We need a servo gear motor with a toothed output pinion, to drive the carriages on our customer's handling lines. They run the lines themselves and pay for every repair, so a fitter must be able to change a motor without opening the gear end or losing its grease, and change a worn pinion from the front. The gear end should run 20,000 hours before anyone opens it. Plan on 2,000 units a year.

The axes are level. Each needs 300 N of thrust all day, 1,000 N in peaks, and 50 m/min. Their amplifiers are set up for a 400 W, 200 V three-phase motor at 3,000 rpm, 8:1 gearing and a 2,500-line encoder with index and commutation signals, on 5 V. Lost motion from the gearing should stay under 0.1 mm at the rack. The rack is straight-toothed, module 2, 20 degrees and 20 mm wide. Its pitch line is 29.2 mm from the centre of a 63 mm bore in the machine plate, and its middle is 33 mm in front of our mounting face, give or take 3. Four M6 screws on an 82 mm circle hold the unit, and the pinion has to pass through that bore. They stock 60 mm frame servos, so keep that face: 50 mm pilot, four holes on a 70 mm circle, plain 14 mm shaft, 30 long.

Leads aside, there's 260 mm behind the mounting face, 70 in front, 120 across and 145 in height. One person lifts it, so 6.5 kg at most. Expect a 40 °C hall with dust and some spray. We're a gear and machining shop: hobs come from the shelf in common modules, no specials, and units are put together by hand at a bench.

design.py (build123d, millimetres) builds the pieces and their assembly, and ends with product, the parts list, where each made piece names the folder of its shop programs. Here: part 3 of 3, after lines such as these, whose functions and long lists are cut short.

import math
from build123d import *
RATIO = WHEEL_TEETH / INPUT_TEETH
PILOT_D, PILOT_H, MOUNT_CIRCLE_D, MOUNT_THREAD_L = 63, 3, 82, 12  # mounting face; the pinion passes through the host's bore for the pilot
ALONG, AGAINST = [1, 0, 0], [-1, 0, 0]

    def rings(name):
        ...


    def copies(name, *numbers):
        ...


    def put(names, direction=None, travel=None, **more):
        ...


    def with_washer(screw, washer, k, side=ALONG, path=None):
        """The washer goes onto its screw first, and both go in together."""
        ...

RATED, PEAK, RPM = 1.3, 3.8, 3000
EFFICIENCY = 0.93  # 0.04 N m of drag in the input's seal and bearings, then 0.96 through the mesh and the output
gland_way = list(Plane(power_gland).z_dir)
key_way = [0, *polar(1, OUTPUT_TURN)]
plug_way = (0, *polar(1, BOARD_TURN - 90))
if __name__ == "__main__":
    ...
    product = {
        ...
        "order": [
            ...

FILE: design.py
            {"group": "motor", "steps": [
                put("Stator frame"),
                put(["Stator core-1", "Stator winding-1"], ALONG, 55),
                put("Stator pin", [0, 0, -1], 8),
                put("Winding board", ALONG, 10),
                {"group": "front", "steps": [put("Front bracket"), put(rings("Front"), AGAINST, 20), put("Front bore circlip", AGAINST, 10)]},
                # The front bearing is pressed on by its inner ring. Its two circlips and shoulders locate the rotor both ways
                {"group": "rotor", "steps": [put("Motor shaft"), put("Rotor", ALONG, 75), put(rings("Rear"), ALONG, 25), put("@front", AGAINST, 55),
                                             put("Front circlip", AGAINST, 35)]},
                {"group": "rear", "steps": [put("Rear bracket"), put("Wave washer", AGAINST, 16), put("Earth lug", AGAINST, 10),
                                            *with_washer("Earth screw", "Earth lock washer", 1, AGAINST), put(copies("Cable gland", 1), gland_way, 10)]},
                # Both of the frame's joints are brushed with flange sealant, which is no piece
                put("@rear", ALONG, 10),
                put("@rotor", AGAINST, 85),
                put(copies("Tie screw", 1, 2, 3, 4), AGAINST, 85),
                {"group": "disc", "steps": [put("Encoder hub"), put("Code disc", ALONG, 10)]},
                put("@disc", ALONG, 15),
                put("Read head", [0, 0, 1], 25),
                put(copies("Head screw", 1, 2), ALONG, 15),
                {"group": "board", "steps": [put("Encoder board"), put("Board socket", ALONG, 6)]},
                put("@board", ALONG, 10),
                put(copies("Board screw", 1, 2, 3), ALONG, 12),
                put("Board plug", list(plug_way), 8),
                # Phasing: a direct current from U to V and W holds the rotor, a box spanner turns the hub until the live U track
                # switches at the index, and the screw is tightened through the spanner
                put("Hub screw", ALONG, 15),
                put("Dome gasket", ALONG, 20),
                {"group": "dome", "steps": [put("Dome"), put(copies("Cable gland", 2), gland_way, 10)]},
                put("@dome", ALONG, 20),
                *with_washer("Dome screw", "Dome washer", 1),
                *with_washer("Dome screw", "Dome washer", 2)]},
            put("@motor", ALONG, 35),
            *[step for k in (1, 2, 3, 4) for step in with_washer("Motor screw", "Lock washer", k)],
            put("Clamp screw", [0, 1, 0], 40),  # started in the collar beforehand, and tightened here
            put("Access plug", [0, 1, 0], 10),
            put("Pinion key", key_way, 15),
            put("Output pinion", AGAINST, 50),
            put("End washer", AGAINST, 10),
            *with_washer("End screw", "End lock washer", 1, AGAINST),
            *with_washer("Grease screw", "Sealing washer", 1),  # 60 g of grease goes in before it, and is no piece
            put(["Power plug-1", "Encoder plug-1"], [0, 0, 1], 20),  # crimped onto their leads
            put("Cable tie", in_place="tied"),
        ],
        "show": [{"move": {"output": 180}, "seconds": 1.2}, {"move": {"output": 540}, "seconds": 1.8}, {"move": {"output": 0}, "seconds": 3}],
        "part_of": "rack-and-pinion machine axis",
        "stands": False,
        "mounted": ["Gear case-1"],
        "spec": {"grams": 5720, "volts": 200, "watts": 400,
                 "loads": [{"joint": "output", "newton_metres": round(PEAK * RATIO * EFFICIENCY)}, {"on": "Output pinion-1", "newtons": 1000, "way": [0, 0, -1]}],
                 "mates": [["Gear case-1", f"PCD {MOUNT_CIRCLE_D}"]]},
    }
